Subject: Steering servo for our 1:10 cars and crawlers

Hello,

We sell ready-to-run 1:10 model cars and crawlers and want our own waterproof digital steering servo, made under contract. We need 200,000 a year, for new cars and as spares. It is a cheap product and cost matters a great deal. We sell under several brand names, so the top needs a flat area of at least 15 x 9 mm for graphics that change between orders.

It must drop into our present chassis from above with its lead attached. The opening is 41 x 20.5 mm. The four mounting screws sit 49.7 mm apart lengthwise and 10 mm crosswise, and need 4.5 mm holes. The output shaft stands on the long centre line, 10 mm from the middle of that pattern, toward the lead's end. We have 28 mm below the mounting face and 19 mm above it, shaft included. Our horns have the 25-tooth, 5.9 mm spline and a 2.6 mm thread-forming screw. The servo may weigh 50 g.

At 6 V we need 4 kg cm (0.39 N m) at stall and 360 degrees per second unloaded. A third of that torque, 0.13 N m, must last. The shaft must also take 39 N sideways, which is 4 kg on a 10 mm horn. Travel under command is at least 55 degrees each way. Crawlers wedge their wheels against rocks and drivers keep pushing; the servo has to survive that and go on steering. The cars have a servo saver for hard knocks.

Supply is 4.8 to 6.6 V, 2 A at most, through the usual three-pole plug at 2.54 mm on a lead of at least 300 mm. Command pulses run from 0.8 to 2.2 ms.

The cars are driven through mud and puddles, so we want IP67. Our service bench should be able to change worn gears without soldering.

Regards,
Product management

The designer's answer:

**What the rock and the puddle ask for**

Three cases size the servo. At stall the output carries 0.39 N m. A 10 mm horn then pulls the shaft sideways with 0.39 / 0.01 = 39 N. A wedged wheel holds the motor still, so all the power it takes turns to heat inside a sealed box. Water can enter at every seam, screw, the shaft and the lead, so each needs a seal.

**Choosing motor and ratio together**

A 15.5 mm brushed motor fits the 20 mm width. It gives 0.0027 N m per ampere and runs at 17,500 rpm on 6 V. I limit it to 0.9 A and assume a gear efficiency of 0.75. The torque then needs a ratio of at least 0.39 / (0.9 x 0.0027 x 0.75) = 214. The speed allows at most 17,500 x 6 / 360 = 292. I take 227.5:1, which gives 0.41 N m and 460 degrees per second.

**Four stages in 41 mm**

The stages are 10:50, 10:50, 8:28 and 10:26. With every gear on its own axis in one row, the centres add up to 9 + 9 + 9 + 10.8 = 37.8 mm. The end gears' radii, 8.4 and 1.9 mm, bring that to 48 mm, too long for the opening. So the train folds back on itself. The first and third gears share one pin, and the second runs on a short pin directly above the motor. A bridge over the motor pinion carries that short pin, and the second gear's cup reaches over the bridge.

The last tooth pair carries 0.39 / 0.0078 = 50 N. Its module is 0.6. Module 0.4 on the same centres would raise the root stress by half, to about 50 MPa, too near acetal's yield of about 65. With 0.6 I estimate, still to be tested, 34 MPa in acetal and 60 in glass-filled nylon, and 30 in the first gear's plain nylon, about half of yield in each. Metal gears would be stronger, but these loads do not pay for them. The materials alternate, so no gear runs on its own kind: brass pinion, PA6, acetal, PA6-GF30, acetal.

The long pin is 1.2 mm thick and spans 11.1 mm between deck and cover. Taken as point loads, the third gear's two meshes bend it by 55 x 5.7 x 5.4 / 11.1 + 23 x 1.5 x 5.7 / 11.1 = 170 N mm, or about 1,000 MPa. Hence hardened dowel pins, held at both ends.

**Holding the shaft against the horn's pull**

The mounting tabs and the upper shaft bearing are both in the top cover, so the bearing's load goes straight into the chassis. Below, the output gear turns on a moulded journal of the gear deck. The horn load acts 7.25 mm above the bearing's middle, and the journal lies 9.2 mm below it. The bearing therefore sees 39 x 16.45 / 9.2 = 70 N, plus up to 14 N from the teeth. The journal sees 39 x 7.25 / 9.2 = 31 N, plus up to 41 N from the teeth, and the deck passes that on to the cover across their joint. A plain nylon bore would be cheaper, but its wear would eat into the shaft seal's squeeze of only 0.2 mm. I use an open MR106 ball bearing, greased, behind the seal.

**Getting heat out of a sealed box**

At 0.9 A the motor, of 6 / 1.1 = 5.45 ohm, makes 0.81 x 5.45 = 4.4 W. An all-plastic case would trap that. The middle case is therefore aluminium, with a cradle bored to 15.6 mm round the can and heat-conducting paste in the 0.05 mm gap. The controller adds a second limit: when the mean current passes 0.5 A for 3 s, it holds 0.5 A. Heat falls to 1.4 W and the servo still steers with about 0.2 N m.

A die-cast middle would need draft. Over 16 mm, 0.6 degrees opens the cradle by 0.17 mm a side, so it would need boring anyway. An extrusion gives the walls, screw ports and cradle in one section; it is sawn, faced, bored and notched.

**Keeping water out**

Bottom cover, middle case, gear deck and top cover are clamped by four 2 x 28 mm screws from below. Each of the three seams has a moulded nitrile ring, 0.96 mm tall in a 0.7 mm groove, squeezed by 27%. Each screw has a small ring under its head. The shaft has a 5.8 x 1 O-ring. It must pass the spline during assembly, so the spline's tip and the run-out of its grooves both have 20 degree lead-ins with rounded edges. A rubber grommet with 1.3 mm holes grips the 1.4 mm cores of the lead.

The grommet sits low, its outer flange ending 7.2 mm above the floor. Tilted by 11 degrees, the servo measures 7.2 / sin 11 = 38 mm from flange to floor, so it enters the 41 mm opening lead first and is then brought upright. On the way the case itself takes up to 40.2 / cos 11 = 40.95 mm.

**Reading the angle**

A potentiometer sits under the output gear, on the same axis. A rigid joint would pass the shaft's side play into the sensor, so a small cross coupling with 0.2 mm of float a side passes only the angle. The control board lies under motor and sensor, and the motor's tags and the sensor's pins are soldered straight into it. There are no loose wires inside. The sensor holder also clamps the lead's cores on the board, so a tug does not reach the solder.

**Moulds for 200,000 a year**

Covers, deck, holder, coupling and gears are injection moulded. That asks for draft, walls of mostly 1 to 2 mm and cored gears. The gears have three gates each, clear of their thrust faces. Moulded gear bores have only 0.03 mm of play on the pins, so their core pins are picked to size after trial shots. The graphics are a die-cut film label on a raised platform, so a new brand needs no new mould.

**Building and opening it**

The deck is fitted out first: pins, seals, potentiometer, holder and motor. Then come the gears and the top cover. The deck's lugs stand 3.2 mm high and guide the cover before the pins enter their sockets, which are at most 2.6 mm deep on the pins. The servo is turned over, the middle case slides over the pasted motor, and the board goes in and is soldered from the open side. The bottom cover and screws close it. To change the moulded gears, the bench takes out the four screws and lifts the top cover; nothing is unsoldered. For the motor pinion it also takes off the bottom cover, undoes the motor's two screws from above and the holder's two deck screws through openings in the board, and lifts the deck.

**Check against the brief**

- Stall torque: 0.41 N m at 6 V by calculation. The margin is 5% and rests on the assumed efficiency; to be tested. If it falls short, the current limit must rise. At 4.8 V it is 0.36 N m.
- Speed: 460 degrees per second at 6 V before gear friction, which may take a fifth of it. That leaves 368 against 360, on a guess; not shown. The friction has to be measured, and more of it needs a faster motor.
- Lasting 0.13 N m: needs 0.13 / (0.0027 x 227.5 x 0.75) = 0.28 A; temperature to be tested.
- Side load of 39 N: the acetal shaft is weakest at the foot of the spline's grooves, 5.44 mm across less the screw's hole. There it sees 39 x 3.5 / 15.4 = 9 MPa in bending and 390 / 30.9 = 13 MPa in twist at stall, together about 24 MPa against a yield of about 65; met for a single pull. The grooves' notch effect and fatigue have yet to be worked out.
- Travel: 65 degrees each way under command against 55, hard stops at 90; met once the firmware reads the pulses of 0.8 to 2.2 ms so.
- Wedged wheel: both current limits must be in the controller's firmware, still to be written; to be tested.
- Opening: the upright case is 40.2 x 20 mm and fits. Tilting it in with the lead leaves only 0.05 mm, less in a thick plate; the buyer must tell us its thickness for the sum, then to be tested in the chassis. Holes of 4.5 mm at 49.7 x 10 mm, shaft 10 mm from their middle toward the lead, 25-tooth spline of 5.9 mm; met.
- Height: 25.5 mm of 28 below the mounting face, 16.5 of 19 above; met.
- Mass: 43 g of 50; met.
- Supply, plug and 350 mm lead: limited to 0.9 A, plus 0.01 A for the logic, of 2 A; three poles at 2.54 mm; 300 mm asked; met. Graphics area: the label is 16.6 x 10.2 mm against 15 x 9; met.
- Gear change without soldering: met for the four moulded gears; to be tested for the brass motor pinion, since the motor is soldered to the board. A board with straight edges would cover 2.15 mm of each 3 mm head of the sensor holder's two deck screws. It therefore has a 3.6 mm opening over each, so that the deck can come off while motor and sensor stay soldered. Whether the potentiometer then leaves its pocket without straining its pins is to be tested, and so is drawing the pinion off its shaft, with only 0.4 mm under it for a puller. Failing that, the pocket's crush ribs or the pinion's height must change.
- IP67: to be tested.
- Cost: not costed; parts, moulds and assembly have to be priced before release.

Weak spots I accept: there is no clutch, so the gears rely on the car's servo saver. Lost motion at the horn is an estimated 1.3 degrees. The long pin may bend by up to 0.1 mm at stall, which adds some give at the horn. The gear bores depend on careful mould work. Replacing the board means unsoldering five joints besides the lead.

design.py (build123d, millimetres) builds the pieces and their assembly, and ends with product, the parts list, where each made piece names the folder of its shop programs. Its other words: bodies: what moves as one, the first standing still; joins: how the copies of a body hold; joints: a tree, each at 0 in the pose drawn; stops: copies that meet at the end of a range; couples: gears, screws, belts and cables; cables: drawn only; order: each copy with the way it comes from, and how far; show: about six seconds of the product at work; yearly: how many are made in a year; spec: the ratings, loads, sizes and flows of such a product; drives: what moves each axis; tools: tool points with their payload. Part 1 of 2:

FILE: design.py
"""Waterproof digital RC servo, standard size, 4 kg cm."""
from collections import namedtuple
from math import acos, cos, pi, radians, sin, tan

from build123d import *


# The case: bottom cover, middle case, gear deck and top cover, one above the other
CASE_L = 40.2
CASE_W = 20
CASE_R = 1.2
WALL = 1.4  # middle case and top cover
GROOVED_WALL = 1.85  # deck and bottom cover
DRAFT = 0.6
BASE_H = 4.5
MIDDLE_H = 16
DECK_H = 4
DECK_Z = BASE_H + MIDDLE_H
COVER_Z = DECK_Z + DECK_H

# Corner screws, from the bottom cover into the top cover
SCREW_INSET = 2.7
SCREW_X = CASE_L / 2 - SCREW_INSET
SCREW_Y = CASE_W / 2 - SCREW_INSET
SCREW_D = 2
SCREW_L = 28
SCREW_THREAD_L = 7
SCREW_PITCH = 0.65
SCREW_HEAD_D = 4
SCREW_HEAD_H = 1.2
SCREW_HOLE = 2.4  # in the deck
SEALED_HOLE = 2.2  # in the bottom cover, under the screw's seal
SCREW_PILOT = 1.7
SCREW_PILOT_H = 7.8
CORNER_BOSS_R = 2.05

# Middle case: an extrusion with four screw ports, and a cradle that holds the motor's can and takes its heat
PORT_D = 2.6
PORT_BOSS_R = 2.35
PORT_GAP = 1.8  # the ports are open to the inside
CRADLE_X = 6  # where the cradle begins
CRADLE_BORE = 15.6  # milled; heat-conducting paste fills the play round the can
CRADLE_CORE = 15.2  # as extruded
CRADLE_LEAD_IN = 0.3

# Seals and the lugs that register the layers
RING_W = 0.8  # the case seals, 50 Shore A
RING_H = 0.96
GROOVE_H = 0.7  # squeezes the ring by a good quarter
GROOVE_W = 1.05
GROOVE_BOSS_R = 1.35  # the groove widens round each screw
GROOVE_LAND = 0.4
RING_INSET = GROOVE_LAND + GROOVE_W / 2
RING_R = 1.1
NIB_GAP = 0.7  # pairs of nibs pinch the ring, so that it stays in its groove either way up
NIB_R = 0.5
NIB_PITCH = 8
SCREW_SEAL_BORE = 1.9  # grips the screw's shank
SCREW_SEAL_CORD = 0.6
SCREW_SEAL_D = 3.45
SCREW_SEAL_H = 0.45
COVER_PLAY = 0.06  # a side, between deck and top cover
CASE_PLAY = 0.2  # a side, in the extruded middle case
LUG_L = 1.5
LUG_W = 0.8
BASE_LUG_H = 0.8
DECK_LUG_H = 3.2  # guides the top cover before the pins reach their sockets

# Gear stages from the motor on, greased. The shift is the pinion's; the wheel has its negative.
# Thinning is the pinion's share of the backlash: in each pair after the first the weaker material has the thicker teeth.
# At 0.39 N m, with one pair in contact and the play taken up, the roots see 34 MPa in acetal, 30 in nylon and 60 in glass-filled nylon: about half their yield.
Stage = namedtuple("Stage", "module pinion wheel shift pressure_angle thinning")
STAGE_1 = Stage(0.3, 10, 50, 0.4, 20, 0)
STAGE_2 = Stage(0.3, 10, 50, 0.25, 25, -0.02)
STAGE_3 = Stage(0.5, 8, 28, 0.4, 22.5, -0.06)
STAGE_4 = Stage(0.6, 10, 26, 0.05, 25, 0.08)
BACKLASH = 0.04
OUTPUT_X = -10
CENTRE_X = OUTPUT_X + STAGE_4.module * (STAGE_4.pinion + STAGE_4.wheel) / 2
MOTOR_X = CENTRE_X + STAGE_1.module * (STAGE_1.pinion + STAGE_1.wheel) / 2
END_PLAY = 0.1  # at each thrust face
WHEEL_GAP = 0.5  # between wheels that overlap; their end play takes 0.3 of it at most
PIN_D = 1.2
LONG_PIN_L = 17
SHORT_PIN_L = 10.5
SOCKET_D = 1.26
SOCKET_RIB_R = 0.2  # four narrow ribs in each socket crush and grip the pin
DECK_PIN_PRESS = 0.04  # on the ribs alone, a seventh of the way round, so that the post sees about 50 MPa
COVER_PIN_PRESS = 0.02  # lighter, so that the pins stay in the deck when the cover comes off
GEAR_BORE = 1.23  # from a ground core pin, picked to size after trial shots
GATES = 3  # evenly round each gear, off its thrust faces; on the flat wheels dimples sink their stubs
DIMPLE_D = 1.5
DIMPLE_H = 0.3

# Gear deck; heights from its lower joint face
DECK_SPIGOT = 1.1
DECK_FLOOR = 1.1
WELL_R = 0.6
PIT_D = 15.9  # gear 1 lies in it
PIT_Z = 0.4
THRUST_D = 3.2
THRUST_H = 0.7
LONG_SOCKET_H = 3.3
DECK_GATE_D = 1.8  # a pip under the long pin's boss, far from the seals
TOWER_D = 6.1  # bridge over the motor pinion
TOWER_ROOM_H = 2.7
TOWER_H = 3.7
TOWER_WINDOW = 1.2  # from the motor's axis to the cut that lets gear 1 in
POST_D = 3.4
POST_H = 6.7
PEDESTAL_D = 6.6
PEDESTAL_H = 2.5
PEDESTAL_FLAT = 2.9  # from its axis, clear of gear 1
JOURNAL_D = 5.4
JOURNAL_H = 5.6
POCKET_WALL = 1  # round the potentiometer
POCKET_H = 3
POCKET_RIB_PITCH = 7  # two crush ribs on each wall
POT_PRESS = 0.08  # on those ribs
POT_PLAY = 0.1  # a side
MOTOR_SCREW_SINK = 0.9
DECK_RIB_H = 1  # ties the journal to the side walls

# Gears; heights from each one's underside
GEAR_1_FACE = 1.1
GEAR_1_SWELL = 0.04  # its wheel is moulded so much under size on the radius, since nylon grows in damp air
GEAR_1_GATE_R = 3.4
GEAR_2_FACE = 1.5
GEAR_2_CUP_D = 8.6
GEAR_2_ROOM_D = 6.6
GEAR_2_H = 9.5
GEAR_2_GATE_R = 4.4
GEAR_3_FACE = 2.8
GEAR_3_HUB_D = 3.6
GEAR_3_RIM_D = 9.8
LAST_FACE = 4  # what gear 3 and the output gear share
WEB = 1.3
GEAR_1_Z = DECK_Z + THRUST_H + END_PLAY
GEAR_2_Z = GEAR_1_Z + GEAR_1_FACE + WHEEL_GAP
GEAR_3_Z = GEAR_2_Z + GEAR_2_FACE + WHEEL_GAP
GEAR_1_H = GEAR_3_Z - END_PLAY - GEAR_1_Z
GEAR_2_ROOM_H = DECK_Z + POST_H + END_PLAY - GEAR_2_Z
GEAR_2_CUP_H = GEAR_3_Z + LAST_FACE - GEAR_2_Z
GEAR_3_H = LAST_FACE + WHEEL_GAP + GEAR_3_FACE
LONG_PIN_Z = DECK_Z + THRUST_H - LONG_SOCKET_H

# Output gear and shaft
OUTPUT_Z = DECK_Z + PEDESTAL_H + END_PLAY
OUTPUT_FOOT_D = 8.8
OUTPUT_FOOT_H = GEAR_3_Z - END_PLAY - OUTPUT_Z
OUTPUT_FACE = LAST_FACE + END_PLAY
OUTPUT_RIM_D = 11.2
OUTPUT_RIBS = 6
OUTPUT_HUB_D = 6.6
OUTPUT_SOCKET_H = 3.2
JOURNAL_PLAY = 0.1  # leaves the nylon journal room to swell; the socket's core is lapped to size after trial shots
STOP_TAB_W = 2
STOP_TAB_R = 7
STOP_TAB_H = 8.6
TRAVEL = 90  # each way from neutral to the hard stops
COMMANDED = 65  # each way, for pulses of 0.8 to 2.2 ms
SHAFT_D = 5.98  # slides through the MR106's bore
SHAFT_TOP = 42
SPLINE_TEETH = 25  # standard 25T servo horn spline
SPLINE_D = 5.9
SPLINE_ROOT_D = 5.4
SPLINE_L = 5.2  # its grooves run out inside the cover's boss
SPLINE_GRIP = 2.9  # straight where a horn sits, and of full size behind the lead-in; below it the draft adds to it
SPLINE_DRAFT = 0.5  # keeps the teeth within the seal land
SEAL_LAND_D = 5.95  # at its upper end
SEAL_LEAD_IN = 20  # degrees, for the greased shaft seal (ISO 3601-2): on the spline's tip, and from its grooves up to the seal land
SEAL_LEAD_IN_D = 5.3  # where both begin, smaller than the seal's bore in its recess
SEAL_LEAD_IN_R = 0.5  # rounds their edges
SHAFT_DISH_D = 4.2
HORN_PILOT = 2.2  # for the horn's 2.6 thread-forming screw
HORN_PILOT_H = 9  # blind

# Top cover; heights from its joint face
TAB_Z = 1
TAB_T = 3.5
TAB_SPAN = 56
TAB_W = 18.4
TAB_R = 1
MOUNT_L = 49.7  # standard servo mounting, holes 49.7 x 10
MOUNT_W = 10
MOUNT_D = 4.5
MOUNT_SLOT = 2.4
TAB_RIB_SPAN = 50.4
TAB_RIB_W = 2
TAB_RIB_H = 0.9
SHOULDER_H = 9.1
STEP_H = 11
STEP_FOOT = (-19.5, 10.9, 18.5)  # from x, to x, width
STEP_TOP = (-18.7, 9.3, 17.9)
FLUTES = 5
FLUTE_X = -6  # the middle one
FLUTE_PITCH = 4
FLUTE_W = 2.1
FLUTE_DEPTH = 0.4
FLUTE_END_Y = 6
PLATFORM_H = 11.6
PLATFORM_FOOT = (-3.2, 17, 13.4)
PLATFORM_TOP = (-2.6, 15.4, 11.2)
BOSS_D = 13
BOSS_RIM_H = 11.5
BOSS_TOP_D = 10.4
BOSS_H = 12.5
BOSS_BLEND = 0.4
SHAFT_HOLE = 6.3
STEP_ROOM = (-17.8, 8.8, 15.2)
STEP_ROOM_H = 9.5
PLATFORM_ROOM_FOOT = (-2.4, 15.9, 11.4)
PLATFORM_ROOM_TOP = (-1.8, 14.4, 9.2)
PLATFORM_ROOM_H = 10.3
OUTPUT_ROOM_D = 17.4
BEARING_SEAT_H = 10.5
BEARING_PRESS = 0.1  # on crush ribs, in a seat that is as much too wide
CRUSH_RIBS = 8
CRUSH_RIB_R = 0.6
SHAFT_SEAL_CORD = 1
SHAFT_SEAL_BORE = 5.8
SHAFT_SEAL_D = 7.55  # squeezes the ring by a fifth
SHAFT_SEAL_H = 1.25
SOCKET_BOSS_D = 3.6
SOCKET_H = 10.6
STOP_T = 2
STOP_H = 5.2
STOP_R = 5.1  # the stops' inner ends
STOP_X = OUTPUT_X + (STOP_TAB_W + STOP_T) / 2 + 0.01
BEARING_BOSS_D = 12.2
RIB_T = 0.9
COVER_RIB_H = 2
LABEL_X = 6.3
LABEL_L = 16.6
LABEL_W = 10.2
LABEL_R = 0.5
LABEL_T = 0.1

# Bottom cover
BASE_BEVEL_H = 2
BASE_BEVEL = 0.6
BASE_FLOOR = 1.3
RECESS = 4.9
RECESS_H = 1.5
LEDGE = 6.1  # the wall over each recess
LEDGE_H = 2.7
BASE_DIMPLE_D = 2.5  # sinks the gate's stub

# Open ball bearing MR106, 6 x 10 x 2.5, greased, behind the shaft's seal
BEARING_BORE = 6
BEARING_D = 10
BEARING_W = 2.5
BEARING_INNER_D = 7
BEARING_Z = COVER_Z + BEARING_SEAT_H - BEARING_W

# Motor and pinion
MOTOR_Z = DECK_Z - DECK_SPIGOT
MOTOR_D = 15.5
MOTOR_L = 15
MOTOR_CAP_D = 14.7
MOTOR_CAP_L = 1.5
MOTOR_BOSS_D = 4.2
MOTOR_BOSS_H = 1.1
MOTOR_SHAFT_D = 1.5
MOTOR_SHAFT_L = 3.5
MOTOR_SCREW_Y = 5
MOTOR_SCREW_D = 1.6
MOTOR_SCREW_L = 3
MOTOR_THREAD_L = 2.2
MOTOR_TAG_Y = 5.4
MOTOR_TAG = (1.4, 0.3, 2.4)
PINION_L = 2
PINION_BORE = 1.48  # reamed, 0.02 tight

# Potentiometer
POT_W = 10
POT_H = 4.5
POT_COLLAR_D = 4.4
POT_COLLAR_H = 1.2
POT_SHAFT_D = 3
POT_SHAFT_L = 8.5
POT_FLATS = 2
POT_FLATS_L = 2.5
POT_PIN_D = 0.8  # three long pins reach through the board
POT_PIN_L = 12.2
POT_PIN_PITCH = 2.5
POT_PIN_X = 3.6  # from its axis
POT_BACK_Z = MOTOR_Z - POT_H

# Drive insert, a cross coupling: one fork slides on the potentiometer's flats, the other across them on a blade in the output gear.
# It passes the angle and no side load.
INSERT_D = 4.4
INSERT_FLOAT = 0.2  # a side
FORK_H = 1.7
FORK_WEB = 0.8
FORK_SPRING = 0.04  # the prongs spring apart by this, so that there is no lash
INSERT_H = 2 * FORK_H + FORK_WEB
INSERT_Z = MOTOR_Z + POT_SHAFT_L + END_PLAY - FORK_H

# Control board; it lies against the motor's end cap and on the sensor holder, and its parts face the bottom cover
BOARD_L = 34.8
BOARD_W = 14.6
BOARD_T = 0.8
BOARD_NOTCH = 2.3  # clear of each screw's centre
BOARD_BOSS_HOLE = 4.6
BOARD_OPENING = 3.6  # over each of the sensor holder's deck screws; lets its head and the driver through
BOARD_TAG_HOLE = 1.6
BOARD_LEAD_HOLE = 0.9
BOARD_PIN_HOLE = 1.1
BOARD_Z = MOTOR_Z - MOTOR_L
LEAD_PAD_X = -9.9
LEAD_PITCH = 2.2

# Sensor holder: its plate backs the potentiometer, its legs carry the board, and the web between them clamps the lead on the board
HOLDER_T = 1.2
HOLDER_H = POT_BACK_Z - BOARD_Z
HOLDER_SCREWS = [(-8.8, side * 6.65) for side in (-1, 1)]
LEG_X = -12.8
LEG_Y = 4.9
BOARD_SCREWS = [(LEG_X, side * LEG_Y) for side in (-1, 1)]
CLAMP_GAP = 1.2
SMALL_SCREW_D = 1.6
SMALL_SCREW_L = 5
SMALL_SCREW_PITCH = 0.5
SMALL_HEAD_D = 3
SMALL_HEAD_H = 1.1
SMALL_HOLE = 1.8
SMALL_PILOT = 1.35
SMALL_PILOT_H = 4.8
SMALL_BOSS_D = 3.3

# Lead, grommet and plug
CORE_D = 1.4
NOTCH_W = 7.6
NOTCH_H = 2.4  # low, so that the servo tilts into a chassis opening of 41 x 20.5
NOTCH_R = 1
GROMMET_SQUEEZE = 0.3
GROMMET_HOLE = 1.3  # one for each core
GROMMET_FLANGE = 1
GROMMET_NOSE = 2.5
LEAD_Z = BASE_H + NOTCH_H / 2
PLUG_L = 14
PLUG_W = 7.8
PLUG_T = 2.6
PLUG_PITCH = 2.54  # three-pole receiver plug
PLUG_COLLAR_L = 4.6
PLUG_COLLAR = 0.15
PLUG_BEVEL = 0.5
PLUG_WINDOW = (3.4, 7.4)
PLUG_MARK = (2.8, 1.2, 0.15)  # a wedge sunk in the collar: length, width, depth
PLUG_ROOM = 1.8
PLUG_NOSE = 1
CONTACT_W = 1.7
CONTACT_L = 11
PLUG_PLACE = Location((-46.5, -49.3, 24.1), (-41, -46, 78))
# The lead swings out from the grommet: place, heading and the ribbon's cross direction
LEAD_IN = [((-31, -4, 8), (-0.6, -0.7, 0.4), (-0.4, 0.6, 0.7)),
           ((-32.5, -8.5, 10), (0, -1, 0.4), (-0.4, 0.6, 0.7)),
           ((-26.5, -15.5, 15.5), (0.9, -0.4, 0.2), (0.1, 0.9, 0.3))]
# Each turn: its centre, its radius, and its axis's heading from +y and lean
COIL = [((-23.2, -14, 8.7), 7.4, -10, 19),
        ((-24.7, -17.2, 7.3), 6.5, -9, 1),
        ((-27.7, -23.5, 9.8), 8.4, -31, -11),
        ((-29.1, -27.6, 10.5), 7.8, -31, -11),
        ((-30.6, -31.1, 9.7), 8.3, -32, -5),
        ((-33.2, -36.7, 10.1), 9.3, -19, -2)]
COIL_END = 260  # where the lead leaves the last turn

UP = (Align.CENTER, Align.CENTER, Align.MIN)
DOWN = (Align.CENTER, Align.CENTER, Align.MAX)
CORNERS = [(sx, sy) for sx in (-1, 1) for sy in (-1, 1)]
SCREWS = [(sx * SCREW_X, sy * SCREW_Y) for sx, sy in CORNERS]
CORES = (-1, 0, 1)  # black, red, white


def level(z):
    return Plane.XY.offset(z)


def polar(radius, angle):
    return radius * cos(angle), radius * sin(angle)


def case_outline(inset=0.0, radius=None):
    with BuildSketch() as outline:
        RectangleRounded(CASE_L - 2 * inset, CASE_W - 2 * inset, radius or CASE_R - inset)
    return outline.sketch


def room_outline(inset, boss=CORNER_BOSS_R, corner=0.4):
    """The inside of a case layer: a rectangle less the four corner bosses."""
    reach = SCREW_INSET + boss
    with BuildSketch() as room:
        Rectangle(CASE_L - 2 * inset, CASE_W - 2 * inset)
        with GridLocations(CASE_L, CASE_W, 2, 2):
            RectangleRounded(2 * reach, 2 * reach, boss, mode=Mode.SUBTRACT)
        fillet([v for v in room.vertices() if abs(v.X) > CASE_L / 2 - inset - 0.01 or abs(v.Y) > CASE_W / 2 - inset - 0.01], corner)
    return room.sketch


def middle_room_outline(cradle, play=0.0):
    """The inside of the middle case: the sensor's room, and the motor's cradle that opens into it."""
    with BuildSketch() as room:
        add(room_outline(WALL + play, PORT_BOSS_R + play))
        with Locations((CRADLE_X - play, 0)):
            Rectangle(CASE_L, CASE_W, align=(Align.MIN, Align.CENTER), mode=Mode.SUBTRACT)
        with Locations((MOTOR_X, 0)):
            Circle(cradle / 2 - play)
        fillet([v for v in room.vertices() if abs(v.X - CRADLE_X + play) < 0.01], 0.4)
    return room.sketch


def groove_outline():
    across = NIB_GAP + 2 * NIB_R
    with BuildSketch() as groove:
        add(case_outline(GROOVE_LAND, RING_R + GROOVE_W / 2))
        add(room_outline(GROOVE_LAND + GROOVE_W, GROOVE_BOSS_R), mode=Mode.SUBTRACT)
        with GridLocations(NIB_PITCH, CASE_W - 2 * RING_INSET, 4, 2), GridLocations(0, across, 1, 2):
            Circle(NIB_R, mode=Mode.SUBTRACT)
        with GridLocations(CASE_L - 2 * RING_INSET, NIB_PITCH, 2, 2), GridLocations(across, 0, 2, 1):
            Circle(NIB_R, mode=Mode.SUBTRACT)
    return groove.sketch


def sloped_block(foot, foot_z, top, top_z, radius):
    """A block with sloping sides between two rectangles (from x, to x, width)."""
    with BuildPart() as block:
        for (x0, x1, width), z in ((foot, foot_z), (top, top_z)):
            with BuildSketch(level(z)), Locations(((x0 + x1) / 2, 0)):
                RectangleRounded(x1 - x0, width, radius)
        loft(ruled=True)
    return block.part


def register_lugs(foot_z, face_z, height, x0, x1, play):
    """Four lugs on pads, which enter the next layer between its side walls and its faces at x0 and x1."""
    span, y = x1 - x0 - 2 * play - LUG_L, CASE_W / 2 - WALL - play - LUG_W / 2
    with BuildPart() as lugs:
        with BuildSketch(level(foot_z)), Locations(((x0 + x1) / 2, 0)), GridLocations(span + 0.4, 2 * y, 2, 2):
            Rectangle(LUG_L + 0.8, LUG_W + 0.14)
        extrude(amount=face_z - foot_z, taper=DRAFT)
        with BuildSketch(level(face_z)), Locations(((x0 + x1) / 2, 0)), GridLocations(span, 2 * y, 2, 2):
            RectangleRounded(LUG_L, LUG_W, 0.35)
        extrude(amount=height, taper=DRAFT)
        chamfer(lugs.edges().group_by(Axis.Z)[-1], 0.2)
    return lugs.part


def gear_outline(stage, teeth, shift, thinning, turn):
    """Involute teeth with round roots; at turn = 0 a tooth points along +x."""
    module, alpha, pitch = stage.module, radians(stage.pressure_angle), 2 * pi / teeth
    base = module * teeth / 2 * cos(alpha)
    tip = module * (teeth / 2 + 1 + shift)
    root = tip - 2.25 * module
    start = max(base, root + 0.3 * module)

    def half(radius):
        at = acos(base / radius)
        return (pi / 2 + 2 * shift * tan(alpha) - thinning / module) / teeth + tan(alpha) - alpha - tan(at) + at

    flank = [(r, half(r)) for r in (start, (start + tip) / 2, tip)]
    with BuildSketch() as outline:
        with BuildLine():
            for k in range(teeth):
                a = (k + turn) * pitch
                ThreePointArc(*[polar(r, a - h) for r, h in flank])
                ThreePointArc(polar(tip, a - half(tip)), polar(tip, a), polar(tip, a + half(tip)))
                ThreePointArc(*[polar(r, a + h) for r, h in flank[::-1]])
                ThreePointArc(polar(start, a + half(start)), polar(root, a + pitch / 2), polar(start, a + pitch - half(start)))
        make_face()
    return outline.sketch


def wheel_outline(stage, undersize=0.0):
    return gear_outline(stage, stage.wheel, -stage.shift - undersize / stage.module, BACKLASH - stage.thinning, 0)


def pinion_outline(stage, turn=0.5):
    return gear_outline(stage, stage.pinion, stage.shift, stage.thinning, turn)


def gate_places(radius):
    return [polar(radius, 2 * pi * k / GATES) for k in range(GATES)]


def bore_outline(diameter, z0, z1, lead_in):
    """Half section of a bore that has a lead-in at z0, for a revolve."""
    way = 1 if z1 > z0 else -1
    with BuildSketch(Plane.XZ) as half:
        Polygon((0, z0), (diameter / 2 + lead_in, z0), (diameter / 2, z0 + way * lead_in), (diameter / 2, z1), (0, z1), align=None)
    return half.sketch


def bore(diameter, z0, z1, lead_in):
    with BuildPart() as tool:
        revolve(bore_outline(diameter, z0, z1, lead_in), Axis.Z)
    return tool.part


def pin_socket(press, z0, z1, lead_in):
    """A gear pin's socket with four crush ribs and a lead-in at z0."""
    mouth = Plane((0, 0, z0), z_dir=(0, 0, z1 - z0))
    with BuildPart() as tool:
        with BuildSketch(mouth):
            Circle(SOCKET_D / 2)
            with PolarLocations((PIN_D - press) / 2 + SOCKET_RIB_R, 4, start_angle=45):
                Circle(SOCKET_RIB_R, mode=Mode.SUBTRACT)
        extrude(amount=abs(z1 - z0))
        with Locations(mouth):
            Cone(SOCKET_D / 2 + lead_in, SOCKET_D / 2 - 0.2, lead_in + 0.2, align=UP)
    return tool.part


def make_top_cover():
    roof = SHOULDER_H - WALL
    with BuildPart() as room:  # gear room
        extrude(room_outline(WALL), roof, dir=(0, 0, 1))
        draft(room.faces().filter_by(Axis.Z, reverse=True), Plane.XY, DRAFT)
        with BuildSketch(), Locations((OUTPUT_X, 0)):
            Circle(OUTPUT_ROOM_D / 2)
        extrude(amount=roof, taper=DRAFT)
        with BuildSketch(level(roof)):
            with Locations(((STEP_ROOM[0] + STEP_ROOM[1]) / 2, 0)):
                RectangleRounded(STEP_ROOM[1] - STEP_ROOM[0], STEP_ROOM[2], 0.6)
            add(room_outline(WALL, CORNER_BOSS_R + 0.2), mode=Mode.INTERSECT)
        extrude(amount=STEP_ROOM_H - roof)
        add(sloped_block(PLATFORM_ROOM_FOOT, roof, PLATFORM_ROOM_TOP, PLATFORM_ROOM_H, 0.6))
    with BuildPart() as cover:
        extrude(case_outline(), TAB_Z)
        with BuildSketch(level(TAB_Z)):
            add(case_outline())
        extrude(amount=SHOULDER_H - TAB_Z, taper=DRAFT)
        fillet(cover.edges().group_by(Axis.Z)[-1], 0.35)
        with BuildPart() as tabs:
            with BuildSketch(level(TAB_Z)) as plan:
                RectangleRounded(TAB_SPAN, TAB_W, TAB_R)
                with GridLocations(MOUNT_L, MOUNT_W, 2, 2):
                    Circle(MOUNT_D / 2, mode=Mode.SUBTRACT)
                with GridLocations(TAB_SPAN, MOUNT_W, 2, 2):
                    Rectangle(TAB_SPAN - MOUNT_L, MOUNT_SLOT, mode=Mode.SUBTRACT)
                fillet([v for v in plan.vertices() if abs(abs(abs(v.Y) - MOUNT_W / 2) - MOUNT_SLOT / 2) < 0.01], 0.3)
            extrude(amount=TAB_T)
            draft(tabs.faces().filter_by(Axis.Z, reverse=True), level(TAB_Z), DRAFT)
            fillet(tabs.edges().group_by(Axis.Z)[-1], 0.2)
        with BuildPart() as rib:
            with BuildSketch(level(TAB_Z + TAB_T)):
                SlotOverall(TAB_RIB_SPAN, TAB_RIB_W)
            extrude(amount=TAB_RIB_H, taper=5)
            fillet(rib.edges().group_by(Axis.Z)[-1], 0.3)
        with BuildPart() as step:
            add(sloped_block(STEP_FOOT, SHOULDER_H, STEP_TOP, STEP_H, 0.3))
            fillet(step.edges().group_by(Axis.Z)[-1], 0.15)
            for k in range(FLUTES):
                with BuildSketch(Plane.YZ.offset(FLUTE_X + (k - FLUTES // 2) * FLUTE_PITCH)):
                    Polygon((STEP_FOOT[2] / 2 - FLUTE_DEPTH, SHOULDER_H), (CASE_W / 2, SHOULDER_H), (CASE_W / 2, STEP_H + 1), (FLUTE_END_Y, STEP_H + 1),
                            (FLUTE_END_Y, STEP_H - FLUTE_DEPTH), (STEP_TOP[2] / 2 - FLUTE_DEPTH, STEP_H - FLUTE_DEPTH), align=None)
                    mirror(about=Plane.YZ)
                extrude(amount=FLUTE_W / 2, both=True, mode=Mode.SUBTRACT)
        with BuildPart() as platform:
            add(sloped_block(PLATFORM_FOOT, SHOULDER_H, PLATFORM_TOP, PLATFORM_H, 0.4))
            fillet(platform.edges().group_by(Axis.Z)[-1], 0.2)
        with BuildSketch(Plane.XZ) as boss, Locations((OUTPUT_X, 0)):
            Polygon((0, SHOULDER_H), (BOSS_D / 2, SHOULDER_H), (BOSS_D / 2, BOSS_RIM_H), (BOSS_TOP_D / 2, BOSS_H), (0, BOSS_H), align=None)
            fillet([v for v in boss.vertices() if v.X > OUTPUT_X + 1 and v.Y > STEP_H], BOSS_BLEND)
        revolve(axis=Axis((OUTPUT_X, 0, 0), (0, 0, 1)))
        add(room.part, mode=Mode.SUBTRACT)
        # two stops for the output gear's tab
        with BuildSketch(Plane.YZ.offset(STOP_X)):
            for reach, z0, z1 in ((CASE_W / 2 - WALL / 2, STOP_H, roof), (STEP_ROOM[2] / 2 + 0.3, roof, STEP_ROOM_H)):
                with Locations((STOP_R, z0)):
                    Rectangle(reach - STOP_R, z1 - z0 + 0.1, align=(Align.MIN, Align.MIN))
            mirror(about=Plane.YZ)
        extrude(amount=STOP_T / 2, both=True)
        # bearing seat, shaft seal's recess and shaft hole
        with Locations((OUTPUT_X, 0, BEARING_SEAT_H - BEARING_W)):
            Cylinder(BEARING_BOSS_D / 2, BEARING_W - 0.5, align=UP)
        with BuildSketch(level(BEARING_SEAT_H)), Locations((OUTPUT_X, 0)):
            Circle((BEARING_D + BEARING_PRESS) / 2)
            with PolarLocations((BEARING_D - BEARING_PRESS) / 2 + CRUSH_RIB_R, CRUSH_RIBS):
                Circle(CRUSH_RIB_R, mode=Mode.SUBTRACT)
        extrude(amount=-BEARING_W, mode=Mode.SUBTRACT)
        with Locations((OUTPUT_X, 0, BEARING_SEAT_H - BEARING_W)):
            Cone(BEARING_D / 2 + 0.3, BEARING_D / 2 - 0.2, 0.5, align=UP, mode=Mode.SUBTRACT)
        with Locations((OUTPUT_X, 0, 0)):
            add(bore(SHAFT_SEAL_D, BEARING_SEAT_H, BEARING_SEAT_H + SHAFT_SEAL_H, 0.1), mode=Mode.SUBTRACT)
            Cylinder(SHAFT_HOLE / 2, BOSS_H, align=UP, mode=Mode.SUBTRACT)
        # sockets for the gear pins, tied to the bearing's boss by a rib
        rib_x = OUTPUT_X + (BEARING_D + BEARING_BOSS_D) / 4
        with Locations((rib_x, 0, PLATFORM_ROOM_H + 0.1)):
            Box(MOTOR_X - rib_x, RIB_T, COVER_RIB_H, align=(Align.MIN, Align.CENTER, Align.MAX))
        for x, gear_top in ((CENTRE_X, GEAR_3_Z + GEAR_3_H), (MOTOR_X, GEAR_2_Z + GEAR_2_H)):
            face = gear_top + END_PLAY - COVER_Z
            with Locations((x, 0, face)):
                Cylinder(SOCKET_BOSS_D / 2, PLATFORM_ROOM_H + 0.2 - face, align=UP)
            with Locations((x, 0, 0)):
                add(pin_socket(COVER_PIN_PRESS, face, SOCKET_H, 0.4), mode=Mode.SUBTRACT)
        with Locations(*SCREWS):
            add(bore(SCREW_PILOT, 0, SCREW_PILOT_H, 0.3), mode=Mode.SUBTRACT)
    return cover.part


def make_gear_deck():
    boss_x = SCREW_X - CORNER_BOSS_R
    with BuildPart() as well:  # gears 1 and 2 lie in it
        with BuildSketch(level(DECK_H)):
            add(room_outline(GROOVED_WALL, corner=WELL_R + 0.1))
        extrude(amount=DECK_FLOOR - DECK_H, taper=DRAFT)
        fillet(well.edges().group_by(Axis.Z)[0], WELL_R)
        with Locations((CENTRE_X, 0, PIT_Z)):
            Cylinder(PIT_D / 2, DECK_FLOOR + WELL_R - PIT_Z, align=UP)
    with BuildPart() as deck:
        extrude(case_outline(), DECK_H, taper=DRAFT)
        # the floor stands into the middle case as its spigot
        extrude(middle_room_outline(CRADLE_BORE, CASE_PLAY), DECK_SPIGOT, dir=(0, 0, -1))
        chamfer(deck.edges().group_by(Axis.Z)[0], 0.3)
        add(well.part, mode=Mode.SUBTRACT)
        add(register_lugs(DECK_FLOOR - 0.1, DECK_H, DECK_LUG_H, -boss_x, boss_x, COVER_PLAY))
        for z in (0, DECK_H - GROOVE_H):
            with BuildSketch(level(z)):
                add(groove_outline())
            extrude(amount=GROOVE_H, mode=Mode.SUBTRACT)
        # bridge over the motor pinion, open toward gear 1, with the short pin's post
        with BuildPart():
            with BuildSketch(level(DECK_FLOOR)), Locations((MOTOR_X, 0)):
                Circle(TOWER_D / 2)
            extrude(amount=TOWER_H - DECK_FLOOR, taper=DRAFT)
            with Locations((MOTOR_X, 0, TOWER_H)):
                Cylinder(POST_D / 2, POST_H - TOWER_H, align=UP)
            split(bisect_by=Plane((MOTOR_X - TOWER_WINDOW, 0, DECK_FLOOR), z_dir=(1, 0, -tan(radians(DRAFT)))))
        with Locations((MOTOR_X, 0, 0)):
            add(bore(MOTOR_BOSS_D + 0.05, -DECK_SPIGOT, TOWER_ROOM_H, 0.3), mode=Mode.SUBTRACT)
            add(pin_socket(DECK_PIN_PRESS, POST_H, TOWER_H, 0.1), mode=Mode.SUBTRACT)
        with Locations((MOTOR_X, 0, DECK_FLOOR)), GridLocations(0, 2 * MOTOR_SCREW_Y, 1, 2):
            CounterBoreHole(MOTOR_SCREW_D / 2 + 0.1, MOTOR_SCREW_D + 0.15, MOTOR_SCREW_SINK, DECK_FLOOR + DECK_SPIGOT)
        # socket of the long pin, in a boss that reaches down beside the motor
        with Locations((CENTRE_X, 0, PIT_Z)):
            Cylinder(THRUST_D / 2, THRUST_H - PIT_Z, align=UP)
        with BuildSketch(level(-DECK_SPIGOT)):
            with Locations((CENTRE_X, 0)):
                Circle(THRUST_D / 2)
            with Locations((MOTOR_X, 0)):
                Circle(MOTOR_D / 2 + 0.08, mode=Mode.SUBTRACT)
        extrude(amount=LONG_PIN_Z - MOTOR_Z - POCKET_WALL)
        with BuildSketch(level(LONG_PIN_Z - DECK_Z - POCKET_WALL)), Locations((CENTRE_X, 0)):
            Circle(DECK_GATE_D / 2)
        extrude(amount=POT_BACK_Z - LONG_PIN_Z + POCKET_WALL, taper=2)
        with Locations((CENTRE_X, 0, 0)):
            add(pin_socket(DECK_PIN_PRESS, THRUST_H, THRUST_H - LONG_SOCKET_H, 0.15), mode=Mode.SUBTRACT)
        # the output gear's lower journal
        with BuildSketch(level(PIT_Z)), Locations((OUTPUT_X, 0)):
            Circle(PEDESTAL_D / 2)
            with Locations((PEDESTAL_FLAT, 0)):
                Rectangle(PEDESTAL_D, PEDESTAL_D, align=(Align.MIN, Align.CENTER), mode=Mode.SUBTRACT)
        extrude(amount=PEDESTAL_H - PIT_Z)
        with BuildPart() as journal:
            with Locations((OUTPUT_X, 0, PEDESTAL_H)):
                Cylinder(JOURNAL_D / 2, JOURNAL_H - PEDESTAL_H, align=UP)
            chamfer(journal.edges().group_by(Axis.Z)[-1], 0.3)
        with BuildSketch(level(DECK_FLOOR)), Locations((OUTPUT_X, 0)):
            Rectangle(RIB_T, CASE_W - 2 * GROOVED_WALL + 0.2)
        extrude(amount=DECK_RIB_H)
        # the potentiometer's pocket with its crush ribs and pilot, between the sensor holder's two bosses
        with BuildSketch(level(-DECK_SPIGOT)), Locations((OUTPUT_X, 0)):
            RectangleRounded(POT_W + 2 * (POT_PLAY + POCKET_WALL), POT_W + 2 * (POT_PLAY + POCKET_WALL), POCKET_WALL + 0.5)
        extrude(amount=-POCKET_H, taper=DRAFT)
        with BuildSketch(), Locations(*HOLDER_SCREWS):
            Circle(SMALL_BOSS_D / 2)
        extrude(amount=-DECK_SPIGOT - POT_H, taper=DRAFT)
        with BuildSketch(level(-DECK_SPIGOT)), Locations((OUTPUT_X, 0)):
            RectangleRounded(POT_W + 2 * POT_PLAY, POT_W + 2 * POT_PLAY, 0.5)
            with PolarLocations((POT_W - POT_PRESS) / 2 + CRUSH_RIB_R, 4), GridLocations(0, POCKET_RIB_PITCH, 1, 2):
                Circle(CRUSH_RIB_R, mode=Mode.SUBTRACT)
        extrude(amount=-POCKET_H, mode=Mode.SUBTRACT)
        with BuildSketch(level(0.4 - DECK_SPIGOT - POCKET_H)), Locations((OUTPUT_X, 0)):
            RectangleRounded(POT_W - 2 * POT_PLAY, POT_W - 2 * POT_PLAY, 0.3)
        extrude(amount=-0.4, taper=-40, mode=Mode.SUBTRACT)
        with BuildSketch(level(-DECK_SPIGOT - POCKET_H)), Locations((OUTPUT_X, 0)):
            Rectangle(POT_W + 2 * POT_PLAY, POT_W + 2 * POT_PLAY)
        extrude(amount=-POT_H, mode=Mode.SUBTRACT)
        with Locations((OUTPUT_X, 0, 0)):
            add(bore(POT_COLLAR_D + POT_PLAY, -DECK_SPIGOT, PIT_Z - 0.1, 0.3), mode=Mode.SUBTRACT)
            Cone(POT_SHAFT_D / 2 + 0.25, POT_SHAFT_D / 2 + 0.15, JOURNAL_H, align=UP, mode=Mode.SUBTRACT)
        with Locations(*HOLDER_SCREWS):
            add(bore(SMALL_PILOT, -DECK_SPIGOT - POT_H, SMALL_PILOT_H - DECK_SPIGOT - POT_H, 0.2), mode=Mode.SUBTRACT)
        with Locations(*SCREWS):
            add(bore(SCREW_HOLE, GROOVE_H, DECK_H, 0.1), mode=Mode.SUBTRACT)
    return deck.part


def make_sensor_holder():  # z = 0 is the potentiometer's back
    with BuildPart() as holder:
        with BuildSketch():
            with Locations((OUTPUT_X, 0)):
                RectangleRounded(POT_W + 2 * POT_PLAY, POT_W + 2 * POT_PLAY, 0.5)
            for (x, y), rim in ((HOLDER_SCREWS[1], 0), (BOARD_SCREWS[1], 0.4)):
                with Locations((x, 0)):
                    SlotCenterToCenter(2 * y, SMALL_BOSS_D + rim, rotation=90)
        extrude(amount=-HOLDER_T)
        with BuildSketch(level(-HOLDER_T)), Locations(*BOARD_SCREWS):
            Circle(SMALL_BOSS_D / 2 + 0.1)
        extrude(amount=HOLDER_T - HOLDER_H, taper=DRAFT)
        with BuildSketch(level(-HOLDER_T)), Locations((LEG_X, 0)):
            Rectangle(HOLDER_T + 0.2, 2 * LEG_Y)
        extrude(amount=HOLDER_T - HOLDER_H, taper=DRAFT)
        with BuildSketch(Plane.YZ.offset(LEG_X)), Locations(*[(k * LEAD_PITCH, -HOLDER_H) for k in CORES]):
            SlotOverall(2 * CLAMP_GAP, CORE_D, rotation=90)
        extrude(amount=HOLDER_T, both=True, mode=Mode.SUBTRACT)
        with Locations(*BOARD_SCREWS):
            add(bore(SMALL_PILOT, -HOLDER_H, SMALL_PILOT_H - HOLDER_H, 0.2), mode=Mode.SUBTRACT)
            Cone(SMALL_HOLE / 2 - 0.1, SMALL_HOLE / 2, HOLDER_H - SMALL_PILOT_H, align=DOWN, mode=Mode.SUBTRACT)
        with Locations(*HOLDER_SCREWS):
            Cylinder(SMALL_HOLE / 2, HOLDER_T, align=DOWN, mode=Mode.SUBTRACT)
        with Locations(*[(OUTPUT_X + POT_PIN_X, k * POT_PIN_PITCH) for k in CORES]):
            add(bore(BOARD_PIN_HOLE, 0, -HOLDER_T, 0.3), mode=Mode.SUBTRACT)
    return holder.part


def middle_case_section():
    with BuildSketch() as section:
        add(case_outline())
        add(middle_room_outline(CRADLE_CORE), mode=Mode.SUBTRACT)
        for sx, sy in CORNERS:  # screw ports
            with Locations((sx * SCREW_X, sy * SCREW_Y)):
                Circle(PORT_D / 2, mode=Mode.SUBTRACT)
            with Locations((sx * (SCREW_X - PORT_D / 2), sy * (SCREW_Y - PORT_D / 2))):
                Rectangle(2 * PORT_GAP, PORT_GAP, rotation=45 * sx * sy, mode=Mode.SUBTRACT)
    return section.sketch


def notch_outline(wider=0.0, higher=0.0):
    """The lead's notch, seen from the case's end; its foot is the joint face."""
    with BuildSketch() as notch:
        Rectangle(NOTCH_W + 2 * wider, NOTCH_H + higher, align=(Align.CENTER, Align.MIN))
        fillet(notch.vertices().group_by(Axis.Y)[-1], NOTCH_R + higher)
    return notch.sketch


def make_middle_case():
    with BuildPart() as case:
        extrude(middle_case_section(), MIDDLE_H)
        with Locations((MOTOR_X, 0, 0)):
            add(bore(CRADLE_BORE, MIDDLE_H, 0, CRADLE_LEAD_IN), mode=Mode.SUBTRACT)
        with BuildSketch(Plane.YZ.offset(-CASE_L / 2)):
            add(notch_outline())
        extrude(amount=WALL + 0.1, mode=Mode.SUBTRACT)
    return case.part


def make_bottom_cover():
    lean = (BASE_H - BASE_BEVEL_H) * tan(radians(DRAFT))
    with BuildPart() as room:
        with BuildSketch(level(BASE_H)):
            add(room_outline(GROOVED_WALL))
        extrude(amount=LEDGE_H - BASE_H)
        with BuildSketch(level(LEDGE_H)):
            add(room_outline(GROOVED_WALL, LEDGE - SCREW_INSET))
        extrude(amount=BASE_FLOOR - LEDGE_H)
        fillet(room.edges().group_by(Axis.Z)[0], 0.35)
    with BuildPart() as cover:
        for z, inset in ((0, BASE_BEVEL), (BASE_BEVEL_H, lean), (BASE_H, 0)):
            with BuildSketch(level(z)):
                add(case_outline(inset))
        loft(ruled=True)
        add(room.part, mode=Mode.SUBTRACT)
        add(register_lugs(BASE_FLOOR - 0.1, BASE_H, BASE_LUG_H, PORT_BOSS_R - SCREW_X, CRADLE_X, CASE_PLAY))
        Cylinder(BASE_DIMPLE_D / 2, DIMPLE_H, align=UP, mode=Mode.SUBTRACT)
        with BuildSketch(), GridLocations(CASE_L, CASE_W, 2, 2):
            RectangleRounded(2 * RECESS, 2 * RECESS, RECESS - SCREW_INSET)
        extrude(amount=RECESS_H, mode=Mode.SUBTRACT)
        with BuildSketch(level(BASE_H)):
            add(groove_outline())
        extrude(amount=-GROOVE_H, mode=Mode.SUBTRACT)
        with Locations(*[(x, y, RECESS_H) for x, y in SCREWS]):  # screw holes with their seals' seats
            Cylinder(SEALED_HOLE / 2, BASE_H, align=UP, mode=Mode.SUBTRACT)
            Cylinder(SCREW_SEAL_D / 2, SCREW_SEAL_H, align=UP, mode=Mode.SUBTRACT)
    return cover.part


def make_output_gear():
    rim_top = OUTPUT_FOOT_H + OUTPUT_FACE
    seat, top = BEARING_Z - END_PLAY - OUTPUT_Z, SHAFT_TOP - OUTPUT_Z
    land, slope = top - SPLINE_L, tan(radians(SEAL_LEAD_IN))
    with BuildPart() as gear:
        with BuildSketch(level(OUTPUT_FOOT_H)):
            add(wheel_outline(STAGE_4))
        extrude(amount=OUTPUT_FACE)
        with BuildPart(mode=Mode.SUBTRACT):  # cored between rim and ribs
            with BuildSketch(level(rim_top)):
                Circle(OUTPUT_RIM_D / 2)
                for k in range(OUTPUT_RIBS // 2):
                    Rectangle(OUTPUT_RIM_D + 1, RIB_T, rotation=k * 360 / OUTPUT_RIBS, mode=Mode.SUBTRACT)
                Circle(OUTPUT_FOOT_D / 2 - 0.3, mode=Mode.SUBTRACT)
                Rectangle(OUTPUT_RIM_D, STOP_TAB_W, align=(Align.MAX, Align.CENTER), mode=Mode.SUBTRACT)
            extrude(amount=WEB - OUTPUT_FACE, taper=1)
        Cylinder(OUTPUT_FOOT_D / 2, OUTPUT_FOOT_H, align=UP)
        with Locations((0, 0, rim_top)):
            Cone(OUTPUT_HUB_D / 2 + 0.06, OUTPUT_HUB_D / 2, seat - rim_top, align=UP)
            Box(STOP_TAB_R, STOP_TAB_W, STOP_TAB_H - rim_top, align=(Align.MAX, Align.CENTER, Align.MIN))  # stop tab
        with BuildSketch(Plane.XZ) as shaft:  # bearing seat, and seal land with its lead-in
            ramp_end = land + (SEAL_LAND_D - SEAL_LEAD_IN_D) / 2 / slope
            Polygon((0, seat), (SHAFT_D / 2, seat), (SHAFT_D / 2, seat + BEARING_W), (SEAL_LAND_D / 2, land), (SEAL_LEAD_IN_D / 2, ramp_end), (0, ramp_end), align=None)
            fillet(shaft.vertices().group_by(Axis.Y)[-2], SEAL_LEAD_IN_R)
        revolve(axis=Axis.Z)
        with BuildPart() as spline:
            with BuildSketch(level(top - SPLINE_GRIP)) as teeth:
                step = 2 * pi / SPLINE_TEETH
                Polygon(*[polar(d / 2, (k + f) * step) for k in range(SPLINE_TEETH)
                          for d, f in ((SPLINE_ROOT_D, -0.42), (SPLINE_D, -0.14), (SPLINE_D, 0.14), (SPLINE_ROOT_D, 0.42))], align=None)
            extrude(amount=SPLINE_GRIP - SPLINE_L - SEAL_LEAD_IN_R / 2)  # the teeth merge into the land below its rounded edge
            draft(spline.faces().filter_by(Axis.Z, reverse=True), level(top - SPLINE_GRIP), SPLINE_DRAFT)
            extrude(teeth.sketch, SPLINE_GRIP, dir=(0, 0, 1))
            with BuildSketch(Plane.XZ) as tip:  # lead-in for the shaft seal and the horn
                Polygon((SEAL_LEAD_IN_D / 2, top), (SPLINE_D / 2, top - (SPLINE_D - SEAL_LEAD_IN_D) / 2 / slope), (SPLINE_D / 2, top - SPLINE_GRIP / 2), (SPLINE_D, top), align=None)
                fillet(tip.vertices().group_by(Axis.Y)[1], SEAL_LEAD_IN_R)
            revolve(axis=Axis.Z, mode=Mode.SUBTRACT)
        with BuildSketch(Plane.XZ):
            Polygon((0, top), (0, top - HORN_PILOT_H), (HORN_PILOT / 2 - 0.1, top - HORN_PILOT_H), (HORN_PILOT / 2, top - 0.7), (HORN_PILOT / 2 + 0.3, top - 0.4),
                    (SHAFT_DISH_D / 2 - 0.1, top - 0.4), (SHAFT_DISH_D / 2, top), align=None)
        revolve(axis=Axis.Z, mode=Mode.SUBTRACT)
        # socket for the deck's journal, and above it the drive insert's room with the blade that turns it
        add(bore(JOURNAL_D + JOURNAL_PLAY, 0, OUTPUT_SOCKET_H, 0.2), mode=Mode.SUBTRACT)
        ceiling = INSERT_Z + INSERT_H + END_PLAY - OUTPUT_Z
        with BuildPart(mode=Mode.SUBTRACT):
            with Locations((0, 0, OUTPUT_SOCKET_H)):
                Cone(INSERT_D / 2 + INSERT_FLOAT + 0.05, INSERT_D / 2 + INSERT_FLOAT, ceiling - OUTPUT_SOCKET_H, align=UP)
            with Locations((0, 0, ceiling)):
                Box(POT_FLATS, JOURNAL_D, FORK_H, align=DOWN, mode=Mode.SUBTRACT)
    return gear.part


def make_drive_insert():  # the same either way up
    half = (POT_FLATS - FORK_SPRING) / 2
    with BuildPart() as insert:
        Cylinder(INSERT_D / 2, INSERT_H, align=UP)
        chamfer(insert.edges().filter_by(GeomType.CIRCLE), 0.2)
        for plane, mouth, way in ((Plane.YZ, 0, 1), (Plane.XZ, INSERT_H, -1)):
            with BuildSketch(plane):
                Polygon(*[(side * x, mouth + way * z) for side in (1, -1) for x, z in [(half + 0.3, 0), (half, 0.3), (half, FORK_H)][::side]][::way], align=None)
            extrude(amount=INSERT_D, both=True, mode=Mode.SUBTRACT)
    return insert.part

def make_gear_1():
    with BuildPart() as gear:
        extrude(wheel_outline(STAGE_1, GEAR_1_SWELL), GEAR_1_FACE)
        extrude(pinion_outline(STAGE_2), GEAR_1_H)
        add(bore(GEAR_BORE, 0, GEAR_1_H, 0.2), mode=Mode.SUBTRACT)
        with Locations(*gate_places(GEAR_1_GATE_R)):
            Cylinder(DIMPLE_D / 2, DIMPLE_H, align=UP, mode=Mode.SUBTRACT)
    return gear.part


def make_gear_2():  # its cup reaches over the deck's bridge
    with BuildPart() as gear:
        extrude(wheel_outline(STAGE_2), GEAR_2_FACE)
        with BuildSketch(level(GEAR_2_FACE)):
            Circle(GEAR_2_CUP_D / 2)
        extrude(amount=GEAR_2_CUP_H - GEAR_2_FACE, taper=2)
        fillet(gear.edges().group_by(Axis.Z)[-1], 0.8)
        with BuildSketch(level(GEAR_2_CUP_H)):
            add(pinion_outline(STAGE_3))
        extrude(amount=GEAR_2_H - GEAR_2_CUP_H)
        with BuildPart(mode=Mode.SUBTRACT) as room:
            with BuildSketch():
                Circle(GEAR_2_ROOM_D / 2)
            extrude(amount=GEAR_2_ROOM_H, taper=2)
            fillet(room.edges().group_by(Axis.Z)[-1], 0.4)
        add(bore(GEAR_BORE, GEAR_2_ROOM_H, GEAR_2_H, 0.2), mode=Mode.SUBTRACT)
        with Locations(*gate_places(GEAR_2_GATE_R)):
            Cylinder(DIMPLE_D / 2, DIMPLE_H, align=UP, mode=Mode.SUBTRACT)
    return gear.part


def make_gear_3():  # pinion underneath
    with BuildPart() as gear:
        extrude(pinion_outline(STAGE_4), GEAR_3_H - GEAR_3_FACE)
        with BuildSketch(level(GEAR_3_H - GEAR_3_FACE)):
            add(wheel_outline(STAGE_3))
        extrude(amount=GEAR_3_FACE)
        with BuildPart(mode=Mode.SUBTRACT) as recess:
            with BuildSketch(level(GEAR_3_H)):
                Circle(GEAR_3_RIM_D / 2)
                Circle(GEAR_3_HUB_D / 2, mode=Mode.SUBTRACT)
            extrude(amount=WEB - GEAR_3_FACE)
            fillet(recess.edges().group_by(Axis.Z)[0], 0.4)
        add(bore(GEAR_BORE, 0, GEAR_3_H, 0.2), mode=Mode.SUBTRACT)
    return gear.part


def make_motor_pinion():
    with BuildPart() as pinion:
        extrude(pinion_outline(STAGE_1, turn=0), PINION_L)
        add(bore(PINION_BORE, PINION_L, 0, 0.1), mode=Mode.SUBTRACT)
    return pinion.part


def make_grommet():  # x = 0 is the case's outer face, z = 0 the joint face; the outer flange stands out only sideways
    with BuildPart() as grommet:
        with BuildSketch(Plane.YZ):
            add(notch_outline(GROMMET_SQUEEZE, GROMMET_SQUEEZE))
        extrude(amount=WALL)
        for x, higher in ((-GROMMET_FLANGE, GROMMET_SQUEEZE), (WALL, GROMMET_FLANGE)):
            with BuildSketch(Plane.YZ.offset(x)):
                add(notch_outline(GROMMET_FLANGE, higher))
            extrude(amount=GROMMET_FLANGE)
        for x, grow in ((-GROMMET_FLANGE, GROMMET_SQUEEZE), (-GROMMET_FLANGE - GROMMET_NOSE, 0)):
            with BuildSketch(Plane.YZ.offset(x)):
                add(notch_outline(grow, grow))
        loft(ruled=True)
        with BuildSketch(Plane.YZ), Locations(*[(k * LEAD_PITCH, NOTCH_H / 2) for k in CORES]):
            Circle(GROMMET_HOLE / 2)
        extrude(amount=GROMMET_FLANGE + GROMMET_NOSE, both=True, mode=Mode.SUBTRACT)
    return grommet.part


def make_label():
    with BuildPart() as label:
        with BuildSketch():
            RectangleRounded(LABEL_L, LABEL_W, LABEL_R)
        extrude(amount=LABEL_T)
    return label.part


def board_outline():
    reach = SCREW_INSET + BOARD_NOTCH
    with BuildSketch() as outline:
        Rectangle(BOARD_L, BOARD_W)
        with GridLocations(CASE_L, CASE_W, 2, 2):
            RectangleRounded(2 * reach, 2 * reach, 1, mode=Mode.SUBTRACT)
        with Locations(*HOLDER_SCREWS):  # open at the board's edges
            RectangleRounded(BOARD_OPENING, BOARD_OPENING, 1, mode=Mode.SUBTRACT)
        with Locations((MOTOR_X, 0)):
            Circle(BOARD_BOSS_HOLE / 2, mode=Mode.SUBTRACT)
        with Locations(*BOARD_SCREWS):
            Circle(SMALL_HOLE / 2, mode=Mode.SUBTRACT)
    return outline.sketch


def make_control_board():  # lies face down, so its y is the case's -y
    with BuildPart() as board:
        extrude(board_outline(), BOARD_T)
        with BuildSketch():
            with Locations((MOTOR_X, -MOTOR_TAG_Y), (MOTOR_X, MOTOR_TAG_Y)):
                Circle(BOARD_TAG_HOLE / 2)
            with Locations(*[(LEAD_PAD_X, k * LEAD_PITCH) for k in CORES]):
                Circle(BOARD_LEAD_HOLE / 2)
            with Locations(*[(OUTPUT_X + POT_PIN_X, k * POT_PIN_PITCH) for k in CORES]):
                Circle(BOARD_PIN_HOLE / 2)
        extrude(amount=BOARD_T, mode=Mode.SUBTRACT)
    return board.part


def make_motor():
    with BuildPart() as motor:
        Cylinder(MOTOR_D / 2, MOTOR_L - MOTOR_CAP_L, align=DOWN)
        fillet(motor.edges().group_by(Axis.Z)[-1], 0.7)
        Cylinder(MOTOR_CAP_D / 2, MOTOR_L, align=DOWN)
        Cylinder(MOTOR_BOSS_D / 2, MOTOR_BOSS_H, align=UP)
        with Locations((0, 0, -MOTOR_L)):
            Cylinder(MOTOR_BOSS_D / 2, MOTOR_BOSS_H, align=DOWN)
            with GridLocations(0, 2 * MOTOR_TAG_Y, 1, 2):
                Box(*MOTOR_TAG, align=DOWN)
        Cylinder(MOTOR_SHAFT_D / 2 + 0.02, 2 * (MOTOR_L - 1), mode=Mode.SUBTRACT)
        with GridLocations(0, 2 * MOTOR_SCREW_Y, 1, 2):
            Cylinder(MOTOR_SCREW_D / 2, MOTOR_THREAD_L, align=DOWN, mode=Mode.SUBTRACT)
    return motor.part


def make_motor_shaft():
    with BuildPart() as shaft:
        with Locations((0, 0, MOTOR_SHAFT_L)):
            Cylinder(MOTOR_SHAFT_D / 2, MOTOR_SHAFT_L + MOTOR_L - 1.05, align=DOWN)
        chamfer(shaft.edges().group_by(Axis.Z)[-1], 0.15)
    return shaft.part


def make_potentiometer():
    with BuildPart() as pot:
        with BuildSketch():
            RectangleRounded(POT_W, POT_W, 0.8)
        extrude(amount=-POT_H)
        Cylinder(POT_COLLAR_D / 2, POT_COLLAR_H, align=UP)
        with Locations(*[(POT_PIN_X, k * POT_PIN_PITCH, -POT_H) for k in CORES]):
            Cylinder(POT_PIN_D / 2, POT_PIN_L, align=DOWN)
        chamfer(pot.edges().group_by(Axis.Z)[0], POT_PIN_D / 4)
        Cylinder(POT_SHAFT_D / 2 + 0.02, 2 * (POT_H - 1), mode=Mode.SUBTRACT)
    return pot.part


def make_potentiometer_shaft():
    with BuildPart() as shaft:
        with Locations((0, 0, POT_SHAFT_L)):
            Cylinder(POT_SHAFT_D / 2, POT_SHAFT_L + POT_H - 1.05, align=DOWN)
            with GridLocations(0, POT_FLATS + 1, 1, 2):
                Box(POT_SHAFT_D, 1, POT_FLATS_L, align=DOWN, mode=Mode.SUBTRACT)
        chamfer(shaft.edges().group_by(Axis.Z)[-1], 0.25)
    return shaft.part


def make_bearing_outer_ring():  # with its balls and cage
    with BuildPart() as ring:
        Cylinder(BEARING_D / 2, BEARING_W, align=UP)
        chamfer(ring.edges().filter_by(GeomType.CIRCLE), 0.1)
        Cylinder(BEARING_INNER_D / 2 + 0.02, BEARING_W, align=UP, mode=Mode.SUBTRACT)
        with Locations((0, 0, 0), (0, 0, BEARING_W)):
            Cylinder(BEARING_D / 2 - 0.55, 0.4, mode=Mode.SUBTRACT)
    return ring.part


def make_bearing_inner_ring():
    with BuildPart() as ring:
        Cylinder(BEARING_INNER_D / 2, BEARING_W, align=UP)
        Cylinder(BEARING_BORE / 2, BEARING_W, align=UP, mode=Mode.SUBTRACT)
    return ring.part


def gear_pin(length):
    with BuildPart() as pin:
        Cylinder(PIN_D / 2, length, align=UP)
        chamfer(pin.edges().filter_by(GeomType.CIRCLE), 0.15)
    return pin.part


def make_long_pin():
    return gear_pin(LONG_PIN_L)


def make_short_pin():
    return gear_pin(SHORT_PIN_L)


def pan_screw(d, length, head_d, head_h):
    with BuildPart() as screw:
        Cylinder(head_d / 2, head_h, align=UP)
        fillet(screw.edges().group_by(Axis.Z)[-1], head_h / 2)
        Cylinder(d / 2, length, align=DOWN)
        chamfer(screw.edges().group_by(Axis.Z)[0], d / 8)
        with BuildSketch(level(head_h)):
            Rectangle(d, d / 4)
            Rectangle(d / 4, d)
        extrude(amount=-0.65 * head_h, mode=Mode.SUBTRACT)
    return screw.part


def make_case_screw():
    return pan_screw(SCREW_D, SCREW_L, SCREW_HEAD_D, SCREW_HEAD_H)


def make_holder_screw():
    return pan_screw(SMALL_SCREW_D, SMALL_SCREW_L, SMALL_HEAD_D, SMALL_HEAD_H)


def make_motor_screw():
    return pan_screw(MOTOR_SCREW_D, MOTOR_SCREW_L, 2 * MOTOR_SCREW_D, 1.3)


def make_case_seal():  # taller than wide, to take up the warp of two moulded faces
    with BuildPart() as seal:
        with BuildSketch(Plane.YZ), Locations((CASE_W / 2 - RING_INSET, 0)):
            Ellipse(RING_W / 2, RING_H / 2)
        sweep(path=case_outline(RING_INSET, RING_R).wire())
    return seal.part


def o_ring(bore_d, cord):
    with BuildPart() as ring:
        Torus((bore_d + cord) / 2, cord / 2)
    return ring.part


def make_shaft_seal():
    return o_ring(SHAFT_SEAL_BORE, SHAFT_SEAL_CORD)


def make_screw_seal():
    return o_ring(SCREW_SEAL_BORE, SCREW_SEAL_CORD)


def make_plug_housing():  # x runs from its mouth to the lead
    with BuildPart() as plug:
        with BuildSketch(Plane.YZ) as section:
            Rectangle(PLUG_W, PLUG_T)
            chamfer(section.vertices().group_by(Axis.Y)[0], PLUG_BEVEL)
        extrude(amount=PLUG_L)
        with Locations((PLUG_L - PLUG_COLLAR_L / 2, 0, -PLUG_COLLAR / 2)):
            Box(PLUG_COLLAR_L, PLUG_W + 2 * PLUG_COLLAR, PLUG_T + PLUG_COLLAR)
        with BuildSketch(level(-PLUG_T / 2 - PLUG_COLLAR)), Locations((PLUG_L - PLUG_COLLAR_L / 2, 0)):
            Polygon((-PLUG_MARK[0] / 2, -PLUG_MARK[1] / 2), (PLUG_MARK[0] / 2, 0), (-PLUG_MARK[0] / 2, PLUG_MARK[1] / 2), align=None)
        extrude(amount=PLUG_MARK[2], mode=Mode.SUBTRACT)
        with Locations((sum(PLUG_WINDOW) / 2, 0, PLUG_T / 2)):
            Box(PLUG_WINDOW[1] - PLUG_WINDOW[0], PLUG_W, 0.6, mode=Mode.SUBTRACT)
        for k in CORES:
            with Locations((PLUG_NOSE, k * PLUG_PITCH, 0)):
                Box(PLUG_L, PLUG_ROOM, PLUG_ROOM, align=(Align.MIN, Align.CENTER, Align.CENTER), mode=Mode.SUBTRACT)
                Box(2 * PLUG_NOSE, 0.9, 0.9, mode=Mode.SUBTRACT)
            with Locations((PLUG_WINDOW[0] + 0.5, k * PLUG_PITCH, PLUG_T / 2)):
                Box(1, PLUG_ROOM, 1, mode=Mode.SUBTRACT)
            with BuildSketch(Plane.YZ), Locations((k * PLUG_PITCH, 0)):
                Rectangle(PLUG_ROOM, PLUG_ROOM)
            extrude(amount=0.5, taper=40, mode=Mode.SUBTRACT)
    return plug.part


def make_plug_contact():  # crimp socket for a 0.64 square pin
    with BuildPart() as contact:
        with BuildSketch(Plane.YZ):
            Rectangle(CONTACT_W, CONTACT_W)
            Rectangle(CORE_D + 0.05, CORE_D + 0.05, mode=Mode.SUBTRACT)
        extrude(amount=CONTACT_L)
        with BuildSketch(Plane.YZ.offset(1)):
            Rectangle(CONTACT_W, CONTACT_W)
            Rectangle(0.6, 0.6, mode=Mode.SUBTRACT)
        extrude(amount=CONTACT_L - 4)
    return contact.part


def turn_point(turn, angle):
    """Place, heading and the ribbon's cross direction on a turn of the coil; the angle counts from its top."""
    centre, radius, heading, lean = turn
    frame = Plane(Location(centre) * Rot(0, 0, heading) * Rot(lean, 0, 0))
    a = radians(angle)
    out = frame.z_dir * cos(a) + frame.x_dir * sin(a)
    return Vector(centre) + out * radius, frame.y_dir.cross(out), frame.y_dir
